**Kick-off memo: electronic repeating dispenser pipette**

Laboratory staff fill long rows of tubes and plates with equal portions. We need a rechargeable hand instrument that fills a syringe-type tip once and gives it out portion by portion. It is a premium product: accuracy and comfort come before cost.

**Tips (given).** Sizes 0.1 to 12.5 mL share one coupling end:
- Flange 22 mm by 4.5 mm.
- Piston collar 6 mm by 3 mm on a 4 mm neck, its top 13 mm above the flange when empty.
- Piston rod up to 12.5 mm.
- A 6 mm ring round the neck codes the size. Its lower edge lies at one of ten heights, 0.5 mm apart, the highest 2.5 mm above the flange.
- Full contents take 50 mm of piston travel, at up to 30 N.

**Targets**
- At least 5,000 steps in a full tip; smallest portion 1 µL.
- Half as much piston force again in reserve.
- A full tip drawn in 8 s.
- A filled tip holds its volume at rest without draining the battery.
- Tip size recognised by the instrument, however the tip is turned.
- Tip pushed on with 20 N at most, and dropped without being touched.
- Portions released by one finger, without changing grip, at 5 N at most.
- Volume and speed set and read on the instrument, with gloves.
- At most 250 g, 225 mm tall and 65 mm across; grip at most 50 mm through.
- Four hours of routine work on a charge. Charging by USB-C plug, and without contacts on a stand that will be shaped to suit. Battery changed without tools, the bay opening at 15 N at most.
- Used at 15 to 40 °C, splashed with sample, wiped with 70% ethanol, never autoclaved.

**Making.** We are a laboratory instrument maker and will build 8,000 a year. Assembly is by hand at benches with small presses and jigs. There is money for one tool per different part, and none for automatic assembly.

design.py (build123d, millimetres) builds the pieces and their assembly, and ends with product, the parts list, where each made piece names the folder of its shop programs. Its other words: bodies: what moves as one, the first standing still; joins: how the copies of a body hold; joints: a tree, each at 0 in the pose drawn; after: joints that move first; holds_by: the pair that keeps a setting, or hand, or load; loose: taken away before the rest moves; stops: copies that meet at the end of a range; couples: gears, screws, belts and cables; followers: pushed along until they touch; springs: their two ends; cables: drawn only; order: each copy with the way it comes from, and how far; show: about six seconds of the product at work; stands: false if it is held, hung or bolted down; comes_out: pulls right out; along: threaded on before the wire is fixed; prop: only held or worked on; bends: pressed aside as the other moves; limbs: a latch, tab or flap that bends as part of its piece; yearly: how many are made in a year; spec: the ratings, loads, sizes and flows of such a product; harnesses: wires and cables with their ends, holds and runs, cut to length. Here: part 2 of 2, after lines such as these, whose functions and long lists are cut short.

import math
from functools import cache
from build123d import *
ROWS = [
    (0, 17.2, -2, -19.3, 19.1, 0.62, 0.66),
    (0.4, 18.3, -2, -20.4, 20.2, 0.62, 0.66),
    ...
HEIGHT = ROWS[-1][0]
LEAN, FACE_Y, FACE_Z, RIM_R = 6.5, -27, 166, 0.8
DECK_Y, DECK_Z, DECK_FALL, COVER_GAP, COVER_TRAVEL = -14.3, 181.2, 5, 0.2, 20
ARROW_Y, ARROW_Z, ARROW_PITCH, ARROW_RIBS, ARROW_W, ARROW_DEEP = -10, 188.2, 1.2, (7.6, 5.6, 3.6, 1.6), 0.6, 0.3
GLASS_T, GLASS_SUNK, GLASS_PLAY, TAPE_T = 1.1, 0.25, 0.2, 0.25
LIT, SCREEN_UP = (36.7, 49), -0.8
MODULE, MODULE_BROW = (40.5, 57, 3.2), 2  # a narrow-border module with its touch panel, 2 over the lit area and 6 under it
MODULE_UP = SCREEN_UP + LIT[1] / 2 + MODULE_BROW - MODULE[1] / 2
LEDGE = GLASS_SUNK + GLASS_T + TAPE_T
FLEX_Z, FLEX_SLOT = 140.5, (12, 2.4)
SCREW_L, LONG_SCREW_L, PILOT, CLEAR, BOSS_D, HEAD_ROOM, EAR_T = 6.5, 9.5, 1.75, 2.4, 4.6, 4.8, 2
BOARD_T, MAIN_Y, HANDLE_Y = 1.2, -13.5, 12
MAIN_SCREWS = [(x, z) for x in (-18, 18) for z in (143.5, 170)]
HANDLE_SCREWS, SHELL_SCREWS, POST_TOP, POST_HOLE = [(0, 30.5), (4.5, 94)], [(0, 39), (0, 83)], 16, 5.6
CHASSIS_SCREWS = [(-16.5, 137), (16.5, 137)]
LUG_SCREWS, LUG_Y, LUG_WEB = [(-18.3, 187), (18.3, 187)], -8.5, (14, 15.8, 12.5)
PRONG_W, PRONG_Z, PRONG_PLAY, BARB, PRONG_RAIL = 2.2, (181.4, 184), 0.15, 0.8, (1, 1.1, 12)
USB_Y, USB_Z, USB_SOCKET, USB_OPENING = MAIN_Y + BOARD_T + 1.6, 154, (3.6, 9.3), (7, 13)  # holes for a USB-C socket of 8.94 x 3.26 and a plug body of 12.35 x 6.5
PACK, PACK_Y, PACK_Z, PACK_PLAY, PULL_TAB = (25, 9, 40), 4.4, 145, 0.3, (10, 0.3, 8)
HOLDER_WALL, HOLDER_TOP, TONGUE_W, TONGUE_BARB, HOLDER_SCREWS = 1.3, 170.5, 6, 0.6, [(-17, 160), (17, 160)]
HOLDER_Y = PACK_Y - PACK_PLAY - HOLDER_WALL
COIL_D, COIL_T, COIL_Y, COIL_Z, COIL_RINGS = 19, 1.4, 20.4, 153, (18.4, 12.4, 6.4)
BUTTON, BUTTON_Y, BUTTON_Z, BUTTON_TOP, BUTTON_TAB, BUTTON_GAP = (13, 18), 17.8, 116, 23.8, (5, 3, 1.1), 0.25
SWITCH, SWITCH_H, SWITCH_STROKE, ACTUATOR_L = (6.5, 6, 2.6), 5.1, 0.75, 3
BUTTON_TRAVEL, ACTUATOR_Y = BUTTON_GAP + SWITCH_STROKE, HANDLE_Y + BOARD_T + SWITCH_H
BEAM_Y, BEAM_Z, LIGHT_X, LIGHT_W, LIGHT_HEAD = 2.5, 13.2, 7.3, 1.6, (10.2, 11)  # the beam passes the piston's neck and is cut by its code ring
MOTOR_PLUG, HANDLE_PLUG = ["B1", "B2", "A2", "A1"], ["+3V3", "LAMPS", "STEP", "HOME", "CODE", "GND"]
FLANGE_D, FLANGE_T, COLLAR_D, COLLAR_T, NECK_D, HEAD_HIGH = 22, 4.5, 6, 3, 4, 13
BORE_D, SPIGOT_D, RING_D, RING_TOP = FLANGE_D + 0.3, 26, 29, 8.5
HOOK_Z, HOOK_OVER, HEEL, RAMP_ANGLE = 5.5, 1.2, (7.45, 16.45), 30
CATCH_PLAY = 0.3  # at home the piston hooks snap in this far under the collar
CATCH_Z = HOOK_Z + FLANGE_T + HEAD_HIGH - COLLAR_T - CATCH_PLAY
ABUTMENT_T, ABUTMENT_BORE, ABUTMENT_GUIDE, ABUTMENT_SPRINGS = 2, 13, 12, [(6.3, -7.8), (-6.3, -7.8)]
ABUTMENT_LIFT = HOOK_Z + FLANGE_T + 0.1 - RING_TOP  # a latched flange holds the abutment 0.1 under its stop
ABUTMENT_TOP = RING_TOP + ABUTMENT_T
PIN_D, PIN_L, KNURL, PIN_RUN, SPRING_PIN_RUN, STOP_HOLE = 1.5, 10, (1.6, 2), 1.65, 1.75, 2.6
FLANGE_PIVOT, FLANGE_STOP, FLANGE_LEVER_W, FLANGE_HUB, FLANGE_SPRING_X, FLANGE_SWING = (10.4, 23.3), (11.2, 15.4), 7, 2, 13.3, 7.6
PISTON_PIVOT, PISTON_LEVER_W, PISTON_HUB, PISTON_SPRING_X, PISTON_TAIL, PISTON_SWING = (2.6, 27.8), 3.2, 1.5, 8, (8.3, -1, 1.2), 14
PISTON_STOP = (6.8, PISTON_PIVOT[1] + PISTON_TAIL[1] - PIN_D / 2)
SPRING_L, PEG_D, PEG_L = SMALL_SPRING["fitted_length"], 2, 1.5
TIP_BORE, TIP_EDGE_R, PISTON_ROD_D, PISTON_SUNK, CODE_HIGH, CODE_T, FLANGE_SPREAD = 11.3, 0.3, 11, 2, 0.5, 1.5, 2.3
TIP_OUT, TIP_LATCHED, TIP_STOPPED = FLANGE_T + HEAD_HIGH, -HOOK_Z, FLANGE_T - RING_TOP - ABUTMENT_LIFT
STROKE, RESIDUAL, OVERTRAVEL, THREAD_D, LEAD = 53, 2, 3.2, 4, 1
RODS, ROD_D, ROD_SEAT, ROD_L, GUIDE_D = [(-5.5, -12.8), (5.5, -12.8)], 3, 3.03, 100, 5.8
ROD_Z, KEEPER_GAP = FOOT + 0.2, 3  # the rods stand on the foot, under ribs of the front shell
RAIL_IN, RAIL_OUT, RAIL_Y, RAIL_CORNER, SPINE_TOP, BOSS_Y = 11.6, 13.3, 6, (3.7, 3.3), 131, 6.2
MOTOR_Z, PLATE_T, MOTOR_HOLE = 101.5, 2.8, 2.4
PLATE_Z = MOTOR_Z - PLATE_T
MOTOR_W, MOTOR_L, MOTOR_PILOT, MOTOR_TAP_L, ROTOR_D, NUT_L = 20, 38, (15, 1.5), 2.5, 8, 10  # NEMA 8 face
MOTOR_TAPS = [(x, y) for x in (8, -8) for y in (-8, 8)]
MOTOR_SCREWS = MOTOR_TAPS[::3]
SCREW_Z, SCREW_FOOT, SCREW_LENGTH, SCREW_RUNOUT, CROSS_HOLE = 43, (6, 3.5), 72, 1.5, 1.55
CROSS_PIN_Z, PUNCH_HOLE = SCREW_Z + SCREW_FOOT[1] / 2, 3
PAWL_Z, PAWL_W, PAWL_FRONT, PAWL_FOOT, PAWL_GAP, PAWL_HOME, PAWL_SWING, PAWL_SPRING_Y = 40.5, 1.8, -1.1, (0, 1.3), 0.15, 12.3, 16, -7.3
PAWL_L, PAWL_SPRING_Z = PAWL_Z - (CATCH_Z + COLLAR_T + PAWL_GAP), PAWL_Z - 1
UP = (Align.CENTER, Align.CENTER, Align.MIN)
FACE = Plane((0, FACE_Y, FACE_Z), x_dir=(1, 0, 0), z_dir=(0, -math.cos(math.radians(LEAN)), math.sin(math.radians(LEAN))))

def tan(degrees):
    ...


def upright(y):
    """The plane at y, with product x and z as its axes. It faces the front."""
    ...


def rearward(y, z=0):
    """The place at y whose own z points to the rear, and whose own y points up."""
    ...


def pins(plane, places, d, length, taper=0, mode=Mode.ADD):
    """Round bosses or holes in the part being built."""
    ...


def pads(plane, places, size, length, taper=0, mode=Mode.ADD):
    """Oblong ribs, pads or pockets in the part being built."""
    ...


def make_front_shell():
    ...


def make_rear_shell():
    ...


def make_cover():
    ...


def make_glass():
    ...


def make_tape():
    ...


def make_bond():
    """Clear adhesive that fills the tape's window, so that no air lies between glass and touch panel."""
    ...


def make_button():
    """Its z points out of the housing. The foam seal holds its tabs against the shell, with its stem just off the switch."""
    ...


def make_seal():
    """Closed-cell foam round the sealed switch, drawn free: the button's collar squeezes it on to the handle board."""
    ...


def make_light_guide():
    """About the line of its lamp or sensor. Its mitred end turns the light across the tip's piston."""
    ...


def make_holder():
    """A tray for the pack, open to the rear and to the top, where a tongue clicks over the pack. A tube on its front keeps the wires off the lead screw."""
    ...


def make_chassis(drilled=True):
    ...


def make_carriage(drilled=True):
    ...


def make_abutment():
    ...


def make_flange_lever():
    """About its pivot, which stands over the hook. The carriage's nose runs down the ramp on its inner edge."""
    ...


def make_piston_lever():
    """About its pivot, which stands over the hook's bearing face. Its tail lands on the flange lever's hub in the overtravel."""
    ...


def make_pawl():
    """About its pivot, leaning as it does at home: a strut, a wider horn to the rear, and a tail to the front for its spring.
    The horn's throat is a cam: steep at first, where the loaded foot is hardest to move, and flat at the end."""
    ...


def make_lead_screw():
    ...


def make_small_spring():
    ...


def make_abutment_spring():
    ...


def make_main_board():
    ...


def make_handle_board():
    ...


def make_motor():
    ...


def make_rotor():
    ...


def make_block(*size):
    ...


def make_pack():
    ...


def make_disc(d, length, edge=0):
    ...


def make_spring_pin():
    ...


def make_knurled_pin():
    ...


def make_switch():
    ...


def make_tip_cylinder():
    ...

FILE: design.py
def make_tip_piston():
    top = Plane.XY.offset(FLANGE_T + HEAD_HIGH)
    with BuildPart() as piston:  # collar, neck, code ring, and the rod as far as the flange's underside
        pins(top, [(0, 0)], COLLAR_D, -COLLAR_T)
        fillet(piston.edges().sort_by(Axis.Z)[-1], TIP_EDGE_R)
        pins(top, [(0, 0)], NECK_D, -HEAD_HIGH - PISTON_SUNK)
        pins(Plane.XY.offset(FLANGE_T + CODE_HIGH), [(0, 0)], COLLAR_D, CODE_T)
        Cylinder(PISTON_ROD_D / 2, FLANGE_T - PISTON_SUNK, align=UP)
    return piston.part


def make_tapping_screw(length):
    with BuildPart() as screw:
        with BuildSketch(Plane.XZ):
            Polygon((0, -length), (0.2, -length), (1.1, 1.8 - length), (1.1, 0), (2.1, 0), (2.1, 1), (1.4, 1.8), (0, 1.8), align=None)
        revolve(axis=Axis.Z)
        for size in ((2.2, 0.5), (0.5, 2.2)):
            pads(Plane.XY.offset(1.8), [(0, 0)], size, -1, mode=Mode.SUBTRACT)
    return screw.part


def make_cap_screw():
    with BuildPart() as screw:
        Cylinder(1.9, 2, align=UP)
        pins(Plane.XY, [(0, 0)], 2, -5)
        with BuildSketch(Plane.XY.offset(2)):
            RegularPolygon(0.75, 6, major_radius=False)
        extrude(amount=-1, mode=Mode.SUBTRACT)
    return screw.part


if __name__ == "__main__":
    screw, long_screw, cap_screw = make_tapping_screw(SCREW_L), make_tapping_screw(LONG_SCREW_L), make_cap_screw()
    flange_lever, piston_lever, spring, light_guide = make_flange_lever(), make_piston_lever(), make_small_spring(), make_light_guide()
    rod, long_pin, short_pin = make_disc(ROD_D, ROD_L, 0.3), make_spring_pin(), make_knurled_pin()
    sides = [Rot(0, 0, 0), Rot(0, 0, 180)]
    on_boards = [(MAIN_SCREWS, MAIN_Y + BOARD_T), (HANDLE_SCREWS, HANDLE_Y + BOARD_T)]
    on_ears = [(CHASSIS_SCREWS, EAR_T - RAIL_Y), (SHELL_SCREWS, POST_TOP + EAR_T), (LUG_SCREWS, LUG_Y + EAR_T)]
    assembly = Compound(children=[
        Location() * make_front_shell(),  # Front shell-1
        Location() * make_rear_shell(),  # Rear shell-1
        Location() * make_cover(),  # Battery cover-1
        FACE.location * Pos(0, 0, TAPE_T - LEDGE) * make_glass(),  # Cover glass-1
        FACE.location * Pos(0, 0, -LEDGE) * make_tape(),  # Sealing tape-1
        FACE.location * Pos(0, SCREEN_UP, -LEDGE) * make_bond(),  # Optical bond-1
        FACE.location * Pos(0, MODULE_UP, -LEDGE - MODULE[2]) * make_block(*MODULE),  # Display-1
        rearward(BUTTON_Y, BUTTON_Z) * make_button(),  # Step button-1
        rearward(HANDLE_Y + BOARD_T, BUTTON_Z) * make_seal(),  # Button seal-1
        rearward(HANDLE_Y + BOARD_T, BUTTON_Z) * make_switch(),  # Step switch-1
        rearward(ACTUATOR_Y - ACTUATOR_L, BUTTON_Z) * make_disc(3, ACTUATOR_L),  # Switch actuator-1
        rearward(MAIN_Y) * make_main_board(),  # Main board-1
        rearward(HANDLE_Y) * make_handle_board(),  # Handle board-1
        Location() * make_holder(),  # Battery holder-1
        Pos(0, PACK_Y + PACK[1] / 2, PACK_Z) * make_pack(),  # Battery-1
        rearward(COIL_Y - COIL_T, COIL_Z) * make_disc(COIL_D, COIL_T),  # Charging receiver-1
        Location() * make_chassis(),  # Chassis-1
        *[Pos(0, 0, BEAM_Z) * Rot(0, turn, 0) * Pos(LIGHT_X, 0, 0) * light_guide for turn in (0, 180)],  # Light guide
        *[Pos(x, y, ROD_Z) * rod for x, y in RODS],  # Guide rod
        Pos(0, 0, MOTOR_Z) * make_motor(),  # Motor-1
        Pos(0, 0, MOTOR_Z) * make_rotor(),  # Motor rotor-1
        *[Pos(x, y, PLATE_Z - y * tan(0.6)) * Rot(180, 0, 0) * cap_screw for x, y in MOTOR_SCREWS],  # Motor screw, thread lock
        Pos(0, 0, SCREW_Z) * make_lead_screw(),  # Lead screw-1
        Location() * make_carriage(),  # Carriage-1
        Pos(0, 0, PAWL_Z) * make_pawl(),  # Thrust pawl-1
        Pos(0, 0, RING_TOP) * make_abutment(),  # Abutment-1
        *[side * Pos(FLANGE_PIVOT[0], 0, FLANGE_PIVOT[1]) * Rot(0, -FLANGE_SPREAD, 0) * flange_lever for side in sides],  # Flange lever
        *[side * Pos(PISTON_PIVOT[0], 0, PISTON_PIVOT[1]) * piston_lever for side in sides],  # Piston lever
        *[side * Pos(FLANGE_SPRING_X, 0, FLANGE_PIVOT[1] + FLANGE_HUB) * spring for side in sides],  # Small spring
        *[side * Pos(PISTON_SPRING_X, 0, PISTON_PIVOT[1] + PISTON_TAIL[2]) * spring for side in sides],  # Small spring
        *[Pos(x, y, ABUTMENT_TOP) * make_abutment_spring() for x, y in ABUTMENT_SPRINGS],  # Abutment spring
        Pos(0, PAWL_SPRING_Y, PAWL_SPRING_Z - SPRING_L) * spring,  # Small spring-5
        *[side * Pos(x, 0, 0) * rearward(-RAIL_Y, z) * long_pin for x, z in (FLANGE_PIVOT, FLANGE_STOP) for side in sides],  # Chassis pin
        *[side * Pos(x, 0, 0) * rearward(-PIN_L / 2, z) * short_pin for x, z in (PISTON_PIVOT, PISTON_STOP) for side in sides],  # Carriage pin
        *[Pos(PIN_L / 2, 0, z) * Rot(0, -90, 0) * short_pin for z in (CROSS_PIN_Z, PAWL_Z)],  # Carriage pin
        *[Pos(x, 0, 0) * rearward(y, z) * screw for places, y in on_boards for x, z in places],  # Screw
        *[Pos(x, 0, 0) * rearward(y, z) * long_screw for places, y in on_ears for x, z in places],  # Long screw
        *[upright(HOLDER_Y).location * Pos(x, z) * long_screw for x, z in HOLDER_SCREWS],  # Long screw
        Location() * make_tip_cylinder(),  # Dispenser tip-1
        Location() * make_tip_piston(),  # Dispenser tip piston-1
    ])


def copies(name, first, last):
    return [f"{name}-{k}" for k in range(first, last + 1)]


def made(folder, material, finish, **more):
    return {"folder": folder, "material": material, "finish": finish, **more}


def put(names, way, travel):
    return {"put": [names] if isinstance(names, str) else names, "from": way, "travel": travel}


def thread(male, d, pitch, x, y, z0, z1):
    return {"male": male, "d": d, "pitch": pitch, "from": [x, y, z0], "to": [x, y, z1]}


def leads(nets, end, size, colours, amps):
    """Wires from a unit to a plug of the main board, pin to pin."""
    return [[net, f"{end}.{k}", f"board.{k}", f"{size} {colour}", amps] for k, (net, colour) in enumerate(zip(nets, colours.split()), 1)]


def turns(mm):
    """Degrees of the rotor that lift the screw by mm."""
    return -360 * mm / LEAD


def lifted(mm):
    """The carriage mm over home, with the tip's piston on its hooks."""
    return {"motor": turns(mm), "tip piston": mm - CATCH_PLAY}


ABOVE, BELOW, FRONT, REAR, RIGHT, OUTWARD = [0, 0, 1], [0, 0, -1], [0, -1, 0], [0, 1, 0], [1, 0, 0], list(FACE.z_dir)
SIDES = [(1, "right", 1), (2, "left", -1)]
# Thrust at 8 mm/s: 22 mNm running on a greased Tr4 x 1 thread (friction 0.15) gives 50 N, 1.7 times the rated 30 N
MOTOR = "stepper motor NEMA 8 double stack with threaded rotor Tr4 x 1, 1.8 deg, 4.4 V 0.5 A, 32 mNm holding"
TACTILE = "sealed tactile switch IP67 6.5 x 6 x 5.1 SMD, middle stroke 0.75, 2 N"
TIP = "dispenser tip 5 mL, PP cylinder with HDPE piston, coupling end"
FLEX_ROOT = FACE.from_local_coords((0, FLEX_Z - FACE_Z + 0.6, -LEDGE - MODULE[2]))
COVER_GRIP = [24, ARROW_Y + len(ARROW_RIBS) * ARROW_PITCH, ARROW_Z]
FLANGE_SPRING_Z, PISTON_SPRING_Z = FLANGE_PIVOT[1] + FLANGE_HUB, PISTON_PIVOT[1] + PISTON_TAIL[2]
FLANGE_SEAT_Z = FLANGE_SPRING_Z + (FLANGE_SPRING_X - FLANGE_PIVOT[0]) * tan(FLANGE_SPREAD)

product = {
    "name": "Electronic repeating dispenser pipette",
    "yearly": 8000,
    "stands": False,
    "pieces": {
        "Front shell": made("front_shell", "PC", "#1b2124 plastic"),
        "Rear shell": made("rear_shell", "PC", "#e2e7e2 plastic"),
        "Battery cover": made("battery_cover", "PC", "#e2e7e2 plastic"),
        "Step button": made("step_button", "PC", "#1b2124 plastic"),
        "Battery holder": made("battery_holder", "PC", "#1b2124 plastic"),
        "Cover glass": made("cover_glass", "soda-lime glass", "#060607 clear"),  # clear but for its printed black border; chemically strengthened after edge grinding
        "Sealing tape": made("sealing_tape", "PET", "black plastic"),  # PET with adhesive on both faces
        "Optical bond": made("optical_bond", "PET", "clear"),
        "Button seal": made("button_seal", "foam", "black foam"),  # soft closed-cell polyurethane, adhesive on the board's side
        "Light guide": made("light_guide", "PC", "clear"),
        "Chassis": made("chassis", "PBT-GF30", "dark grey plastic"),
        "Carriage": made("carriage", "acetal (POM)", "white plastic"),
        "Abutment": made("abutment", "acetal (POM)", "white plastic"),
        "Flange lever": made("flange_lever", "acetal (POM)", "white plastic"),
        "Piston lever": made("piston_lever", "acetal (POM)", "white plastic"),
        "Thrust pawl": made("thrust_pawl", "acetal (POM)", "white plastic"),
        "Lead screw": made("lead_screw", "stainless steel 304", "stainless steel", threads=[thread(True, THREAD_D, LEAD, 0, 0, SCREW_FOOT[1] + SCREW_RUNOUT, SCREW_LENGTH)]),  # trapezoidal, drawn plain
        "Small spring": made("small_spring", "stainless steel 304", "stainless steel"),
        "Abutment spring": made("abutment_spring", "stainless steel 304", "stainless steel"),
        "Main board": made("main_board", "FR4", "green plastic"),
        "Handle board": made("handle_board", "FR4", "green plastic"),
        "Display": {"bought": "colour touch display 2.4 inch, 240 x 320, LED backlight, 3.3 V 0.25 W", "finish": "#1f7df5 plastic", "material": "glass", "grams": 13},
        "Battery": {"bought": "lithium-ion pack 3.7 V 1000 mAh, 9 x 25 x 40, 3 A peak, with protection circuit, thermistor and pull tab", "finish": "silver plastic", "grams": 19},
        "Charging receiver": {"bought": "inductive charging receiver 5 V 0.4 A, coil on ferrite with rectifier, self-adhesive", "finish": "copper", "grams": 2},
        "Motor": {"bought": MOTOR, "finish": "blackened steel", "material": "steel", "grams": 62, "threads": [thread(False, 2, 0.4, x, y, 0, MOTOR_TAP_L) for x, y in MOTOR_TAPS]},
        "Motor rotor": {"bought": MOTOR, "finish": "brass", "material": "bronze", "grams": 12, "threads": [thread(False, THREAD_D, LEAD, 0, 0, 0, NUT_L)]},
        "Step switch": {"bought": TACTILE, "finish": "steel", "grams": 0.2},
        "Switch actuator": {"bought": TACTILE, "finish": "black plastic", "grams": 0.02},
        "Guide rod": {"bought": "ground shaft 3 h6 x 100, stainless", "finish": "stainless steel", "material": "stainless steel 304", "grams": 5.6},
        "Chassis pin": {"bought": "coiled spring pin ISO 8751 1.5 x 12, light duty", "finish": "stainless steel", "material": "stainless steel 304", "grams": 0.1},
        "Carriage pin": {"bought": "knurled pin 1.5 x 10, straight knurl 1.6 x 2 at one end", "finish": "stainless steel", "material": "stainless steel 304", "grams": 0.14},
        "Motor screw, thread lock": {"bought": "ISO4762 M2x5"},  # with a dry patch: liquid thread lock would crack the shells
        "Screw": {"bought": f"TAPPING 2.2x{SCREW_L}"},
        "Long screw": {"bought": f"TAPPING 2.2x{LONG_SCREW_L}"},
        "Dispenser tip": {"bought": TIP, "prop": True, "finish": "white plastic", "material": "PP", "grams": 1.1},
        "Dispenser tip piston": {"bought": TIP, "prop": True, "finish": "white plastic", "material": "HDPE", "grams": 0.5},
    },
    "bodies": {
        "frame": ["Front shell-1"],
        "rotor": ["Motor rotor-1"],
        "carriage": ["Carriage-1", "Lead screw-1", *copies("Carriage pin", 1, 6), *copies("Small spring", 3, 4), "Small spring-5"],
        "pawl": ["Thrust pawl-1"],
        "abutment": ["Abutment-1"],
        **{f"{side} {kind} lever": [f"{kind.title()} lever-{k}"] for kind in ("flange", "piston") for k, side, _ in SIDES},
        "button": ["Step button-1"],
        "actuator": ["Switch actuator-1"],
        "cover": ["Battery cover-1"],
        "tip": ["Dispenser tip-1"],
        "tip piston": ["Dispenser tip piston-1"],
    },
    "joins": [
        ["Sealing tape-1", "Front shell-1", "glue"], ["Cover glass-1", "Sealing tape-1", "glue"], ["Display-1", "Sealing tape-1", "glue"],
        ["Charging receiver-1", "Rear shell-1", "glue"], ["Step switch-1", "Handle board-1", "solder"], ["Battery-1", "Battery holder-1", "snap"],
        ["Optical bond-1", "Cover glass-1", "glue"], ["Optical bond-1", "Display-1", "glue"], ["Button seal-1", "Handle board-1", "glue"],
        *[[piece, "Chassis-1", "glue"] for piece in copies("Guide rod", 1, 2) + copies("Light guide", 1, 2)],  # epoxy: a solid press fit would split the filled PBT
        *[[pin, "Chassis-1", "press"] for pin in copies("Chassis pin", 1, 4)],
        *[[pin, "Carriage-1", "press"] for pin in copies("Carriage pin", 1, 6)],
    ],
    "joints": [
        {"name": "motor", "type": "hinge", "on": "frame", "moves": "rotor", "at": [0, 0, MOTOR_Z], "axis": ABOVE, "range": [turns(STROKE), turns(-OVERTRAVEL)]},
        {"name": "stroke", "type": "slide", "on": "frame", "moves": "carriage", "at": [0, 0, SCREW_Z], "axis": ABOVE, "range": [-OVERTRAVEL, STROKE]},
        {"name": "pawl", "type": "hinge", "on": "carriage", "moves": "pawl", "at": [0, 0, PAWL_Z], "axis": RIGHT, "range": [-PAWL_HOME, PAWL_SWING - PAWL_HOME]},
        {"name": "abutment", "type": "slide", "on": "frame", "moves": "abutment", "at": [0, 0, RING_TOP], "axis": ABOVE, "range": [0, ABUTMENT_LIFT]},
        *[{"name": f"{side} {kind} hook", "type": "hinge", "on": on, "moves": f"{side} {kind} lever", "at": [s * x, 0, z], "axis": [0, -s, 0], "range": [-spread, swing - spread]}
          for kind, on, (x, z), spread, swing in (("flange", "frame", FLANGE_PIVOT, FLANGE_SPREAD, FLANGE_SWING), ("piston", "carriage", PISTON_PIVOT, 0, PISTON_SWING)) for _, side, s in SIDES],
        {"name": "tip", "type": "slide", "on": "frame", "moves": "tip", "at": [0, 0, FLANGE_T], "axis": BELOW, "range": [TIP_STOPPED, TIP_OUT], "loose": True},
        {"name": "tip piston", "type": "slide", "on": "tip", "moves": "tip piston", "at": [0, 0, FLANGE_T], "axis": ABOVE, "range": [0, STROKE], "comes_out": True, "after": {"motor": turns(STROKE)}},
        {"name": "step", "type": "slide", "on": "frame", "moves": "button", "at": [0, BUTTON_Y, BUTTON_Z], "axis": FRONT, "range": [0, BUTTON_TRAVEL]},
        {"name": "switch", "type": "slide", "on": "frame", "moves": "actuator", "at": [0, ACTUATOR_Y, BUTTON_Z], "axis": FRONT, "range": [0, SWITCH_STROKE]},
        {"name": "cover", "type": "slide", "on": "frame", "moves": "cover", "at": [0, LUG_Y, PRONG_Z[0]], "axis": REAR, "range": [0, COVER_TRAVEL], "comes_out": True,
         "holds_by": ["Battery cover-1", "Rear shell-1"]},
    ],
    # the thread, the rods, the trip ledge and the flange levers' ramps are greased at assembly
    "couples": [{"follows": "stroke", "drive": "motor", "ratio": -LEAD / 360, "between": ["Lead screw-1", "Motor rotor-1"]}],
    "bends": [["Button seal-1", "Step button-1"]],
    "followers": [
        {"joint": "pawl", "between": ["Thrust pawl-1", "Chassis-1"], "toward": -1},
        {"joint": "switch", "between": ["Switch actuator-1", "Step button-1"], "toward": -1},
        *[{"joint": f"{side} flange hook", "between": [f"Flange lever-{k}", "Carriage-1", "Dispenser tip-1"], "toward": -1} for k, side, _ in SIDES],
        *[{"joint": f"{side} piston hook", "between": [f"Piston lever-{k}", f"Flange lever-{k}", "Dispenser tip piston-1"], "toward": -1} for k, side, _ in SIDES],
        {"joint": "abutment", "between": ["Abutment-1", "Dispenser tip-1"], "toward": -1},
        *[{"joint": f"{side} prong", "between": [f"{side} prong", "Rear shell-1"], "toward": -1} for _, side, _ in SIDES],
    ],
    "limbs": [{"name": f"{side} prong", "of": "Battery cover-1", "box": [[s * 17 - 2.2, LUG_Y - 4, PRONG_Z[0] - 0.1], [s * 17 + 2.2, 6, PRONG_Z[1] + 0.3]],
               "at": [s * 17, 6, PRONG_Z[0]], "axis": [0, 0, s], "range": [0, 4]} for _, side, s in SIDES],
    "stops": [
        {"joint": "stroke", "at": -OVERTRAVEL, "between": ["Carriage-1", "Chassis-1"]},
        {"joint": "stroke", "at": STROKE, "between": ["Carriage-1", "Chassis-1"]},
        {"joint": "pawl", "at": -PAWL_HOME, "between": ["Thrust pawl-1", "Carriage-1"]},
        *[{"joint": "abutment", "at": at, "between": ["Abutment-1", "Chassis-1"]} for at in (0, ABUTMENT_LIFT)],
        *[{"joint": f"{side} flange hook", "at": -FLANGE_SPREAD, "between": [f"Flange lever-{k}", f"Chassis pin-{k + 2}"]} for k, side, _ in SIDES],
        *[{"joint": f"{side} piston hook", "at": 0, "between": [f"Piston lever-{k}", f"Carriage pin-{k + 2}"]} for k, side, _ in SIDES],
        {"joint": "step", "at": 0, "between": ["Step button-1", "Rear shell-1"]},
        {"joint": "switch", "at": SWITCH_STROKE, "between": ["Switch actuator-1", "Step switch-1"]},
        {"joint": "cover", "at": 0, "between": ["Battery cover-1", "Front shell-1"]},
    ],
    "springs": [
        *[{"copy": f"Small spring-{k}", "from": [f"{side} flange lever", [s * FLANGE_SPRING_X, 0, FLANGE_SEAT_Z]], "to": ["frame", [s * FLANGE_SPRING_X, 0, FLANGE_SPRING_Z + SPRING_L]]} for k, side, s in SIDES],
        *[{"copy": f"Small spring-{k + 2}", "from": [f"{side} piston lever", [s * PISTON_SPRING_X, 0, PISTON_SPRING_Z]], "to": ["carriage", [s * PISTON_SPRING_X, 0, PISTON_SPRING_Z + SPRING_L]]} for k, side, s in SIDES],
        *[{"copy": f"Abutment spring-{k}", "from": ["abutment", [x, y, ABUTMENT_TOP]], "to": ["frame", [x, y, ABUTMENT_TOP + SPRING_L]]} for k, (x, y) in enumerate(ABUTMENT_SPRINGS, 1)],
        {"copy": "Small spring-5", "from": ["carriage", [0, PAWL_SPRING_Y, PAWL_SPRING_Z - SPRING_L]], "to": ["pawl", [0, PAWL_SPRING_Y, PAWL_SPRING_Z]]},
    ],
    "order": [
        {"put": ["Front shell-1"]},
        {"group": "screen", "steps": [{"put": ["Display-1"]}, *[put(layer, OUTWARD, 10) for layer in ("Optical bond-1", "Sealing tape-1", "Cover glass-1")]]},
        put("@screen", OUTWARD, 10),
        put("Main board-1", REAR, 30), put(copies("Screw", 1, 4), REAR, 20),
        {"group": "drive", "steps": [
            {"put": ["Chassis-1"]},
            put(copies("Light guide", 1, 2), REAR, 15),
            {"group": "receiver", "steps": [
                {"put": ["Carriage-1"]},
                put(copies("Small spring", 3, 4), BELOW, 25),
                *[put(f"Piston lever-{k}", [s, 0, 0], 15) for k, _, s in SIDES],
                put(copies("Carriage pin", 1, 4), FRONT, 25),
                put("Small spring-5", ABOVE, 20), put("Thrust pawl-1", ABOVE, 30), put("Carriage pin-6", RIGHT, 25)]},
            {"put": ["@receiver"], "path": [[0, 0, 35], [0, -35, 0]]},
            {"group": "actuator", "steps": [{"put": ["Motor-1", "Motor rotor-1"]}, put("Lead screw-1", BELOW, 20)]},  # wound into the rotor
            put("@actuator", ABOVE, 100),
            *[{"put": [screw], "path": [[0, 0, -10], [0, -30, 0]]} for screw in copies("Motor screw, thread lock", 1, 2)],  # tightened with a ball-ended key through the channel's open front
            put("Carriage pin-5", RIGHT, 25),
            put("Abutment-1", FRONT, 35), put(copies("Abutment spring", 1, 2), FRONT, 15),
            *[put(f"{piece}-{k}", [s, 0, 0], 15) for k, _, s in SIDES for piece in ("Flange lever", "Small spring")],
            put(copies("Chassis pin", 1, 4), FRONT, 20),
            put(copies("Guide rod", 1, 2), BELOW, 110),
            {"group": "sensors", "steps": [{"put": ["Handle board-1"]}, put(["Step switch-1", "Switch actuator-1"], REAR, 10), put("Button seal-1", REAR, 10)]},
            put("@sensors", REAR, 15), put(copies("Screw", 5, 6), REAR, 15)]},
        {"put": ["@drive"], "path": [[0, 0, 2.5], [0, 50, 0]]}, put(copies("Long screw", 1, 2), REAR, 25),
        {"group": "back", "steps": [
            {"put": ["Rear shell-1"]},
            put("Step button-1", FRONT, 40), put("Charging receiver-1", FRONT, 40), put("Battery holder-1", FRONT, 40), put(copies("Long screw", 7, 8), FRONT, 30)]},
        put("@back", REAR, 45), put(copies("Long screw", 3, 6), REAR, 30),
        put("Battery-1", ABOVE, 60), put("Battery cover-1", REAR, 40),
        put(["Dispenser tip-1", "Dispenser tip piston-1"], BELOW, 20),
    ],
    "harnesses": [
        {"name": "Display flex", "after": "Main board-1",
         "ends": {"board": {"board": "Main board-1", "ref": "J6"},
                  "display": {"on": "Display-1", "by": "lead", "at": list(FLEX_ROOT), "out": list(-FACE.z_dir), "row": [1, 0, 0]}},
         "runs": [["display", 17, "board"]],
         "cables": [{"kind": "FFC 14-way 0.5 pitch", "from": "display", "to": "board", "amps": 0.1}]},
        {"name": "Motor leads", "after": "@drive",
         "ends": {"board": {"board": "Main board-1", "ref": "J4"},
                  "motor": {"on": "Motor-1", "by": "lead", "at": [-7.5, -1, MOTOR_Z + MOTOR_L], "out": ABOVE, "row": REAR, "pitch": 1}},
         "runs": [["motor", 22, "board"]],
         "wires": leads(MOTOR_PLUG, "motor", "AWG28", "red blue green black", 0.5)},
        {"name": "Handle cable", "after": "@drive",
         "ends": {"board": {"board": "Main board-1", "ref": "J5"}, "handle": {"board": "Handle board-1", "ref": "J1"}},
         "holds": {"tape": {"by": "tape", "on": "Motor-1", "at": [MOTOR_W / 2 + 1.3, 5, 136], "along": FRONT}},
         "runs": [["handle", 14, "tape", 23, "board"]],
         "wires": leads(HANDLE_PLUG, "handle", "AWG30", "red white yellow green blue black", 0.05)},
        {"name": "Coil leads", "after": "@back",
         "ends": {"board": {"board": "Main board-1", "ref": "J2"},
                  "coil": {"on": "Charging receiver-1", "by": "lead", "at": [0, COIL_Y - COIL_T / 2, COIL_Z - COIL_D / 2], "out": BELOW, "row": [1, 0, 0], "pitch": 0.8}},
         "holds": {"tape": {"by": "tape", "on": "Rear shell-1", "at": [12, 19.8, 141], "along": [2, -1, 0], "after": "Charging receiver-1"}},
         "runs": [["coil", 15, "tape", 62, [18, 8, 141], [18, -2, 145], [18, -1, 156], "board"]],
         "wires": leads(["COIL", "GND"], "coil", "AWG30", "red black", 0.4)},
        {"name": "Battery leads", "after": "Battery-1",
         "ends": {"board": {"board": "Main board-1", "ref": "BT1"},
                  "pack": {"on": "Battery-1", "by": "lead", "at": [7, PACK_Y + PACK[1] / 2, PACK_Z + PACK[2]], "out": ABOVE, "row": [-1, 0, 0], "pitch": 1.2}},
         "runs": [["pack", 26, [7, 4, 191], "board"]],
         "wires": leads(["VBAT", "GND", "NTC"], "pack", "AWG26", "red black white", 2)},
    ],
    "spec": {
        "size": [50, 56, HEIGHT], "grams": 266, "volts": 3.7, "watts": 0.8, "run_hours": 4,  # mean power in routine work
        "meets": ["water", "ethanol"], "range_c": [15, 40],
        "work": [{"drive": "motor", "by": "motor", "out": "stroke", "travel": STROKE + OVERTRAVEL, "newtons": 30, "rated": 22}],
        "loads": [{"joint": "step", "newtons": 10},
                  *[{"on": f"Flange lever-{k}", "newtons": 25, "way": BELOW, "at": [s * FLANGE_PIVOT[0], 0, HOOK_Z]} for k, _, s in SIDES],
                  *[{"on": f"Piston lever-{k}", "newtons": 20, "way": BELOW, "at": [s * (NECK_D + COLLAR_D) / 4, 0, CATCH_Z]} for k, _, s in SIDES]],
        "acts": [
            {"act": "lift", "mate": "bench", "grip": "Front shell-1", "at": [ROWS[5][1], ROWS[5][2], ROWS[5][0]], "by": ["weight"], "curve": [[0, 2.5], [100, 2.5]], "source": "worked"},
            {"act": "tip on", "joint": "tip", "from": TIP_OUT, "to": TIP_STOPPED, "grip": "Dispenser tip-1", "at": [TIP_BORE / 2 + 1, 0, 0], "hold": "Front shell-1",
             "by": [*copies("Small spring", 1, 4), *copies("Abutment spring", 1, 2),
                    *[[lever, "Dispenser tip-1"] for lever in copies("Flange lever", 1, 2)], *[[lever, "Dispenser tip piston-1"] for lever in copies("Piston lever", 1, 2)]],
             "curve": [[TIP_OUT, 0], [1.2, 0], [1.1, 0.6], [-0.8, 0.7], [-0.9, 3], [-1.8, 4.4], [-2.3, 0.8], [-4, 0.8], [-4.1, 10], [TIP_LATCHED, 15.2], [TIP_STOPPED, 15.5]], "source": "worked"},
            {"act": "key press", "joint": "step", "from": 0, "to": BUTTON_TRAVEL, "grip": "Step button-1", "at": [0, BUTTON_TOP, BUTTON_Z], "hold": "Front shell-1",
             "by": ["snap dome of the bought switch", ["Button seal-1", "Step button-1"]], "curve": [[0, 0.8], [BUTTON_GAP, 1], [0.8, 3.5], [0.9, 2.6], [BUTTON_TRAVEL, 3.8]], "source": "switch rating and foam, worked"},
            {"act": "plug in charger", "mate": "USB-C plug", "grip": "Rear shell-1", "at": [ROWS[11][1], USB_Y, USB_Z], "hold": "Front shell-1",
             "by": ["contact springs of the bought socket"], "curve": [[0, 0], [2, 4], [4.5, 12], [5.5, 6], [6, 15]], "source": "USB-C rating, 5 to 20 N"},
            {"act": "slide battery cover off", "joint": "cover", "from": 0, "to": COVER_TRAVEL, "grip": "Battery cover-1", "at": COVER_GRIP, "hold": "Front shell-1",
             "by": [["Battery cover-1", "Rear shell-1"]], "curve": [[0, 0], [0.65, 9], [1.2, 2], [COVER_TRAVEL, 0.7]], "source": "worked"},
            {"act": "slide battery cover on", "joint": "cover", "from": COVER_TRAVEL, "to": 0, "grip": "Battery cover-1", "at": COVER_GRIP, "hold": "Front shell-1",
             "by": [["Battery cover-1", "Rear shell-1"]], "curve": [[COVER_TRAVEL, 0.7], [3, 0.7], [1.2, 6], [0.65, -3.5], [0, 3]], "source": "worked"},
        ],
    },
    "show": [
        {"light": True, "seconds": 0.5},
        {"move": {"tip": TIP_STOPPED}, "seconds": 0.4},
        {"move": {"step": BUTTON_TRAVEL, **lifted(CATCH_PLAY)}, "seconds": 0.2},
        {"move": {"step": 0, **lifted(RESIDUAL + 16)}, "seconds": 2.2, "steady": True},
        *[move for left in (8, 0) for move in ({"move": {"step": BUTTON_TRAVEL}, "seconds": 0.2}, {"move": {"step": 0, **lifted(RESIDUAL + left)}, "seconds": 1})],
        {"move": lifted(CATCH_PLAY), "seconds": 1.7, "steady": True}, {"move": {"motor": turns(-OVERTRAVEL)}, "seconds": 0.4},
        {"move": {"tip": TIP_OUT}, "seconds": 0.2}, {"move": {"motor": 0}, "seconds": 0.4},
        {"move": {"cover": COVER_TRAVEL}, "seconds": 0.6}, {"move": {"cover": 0}, "seconds": 0.6},
    ],
}
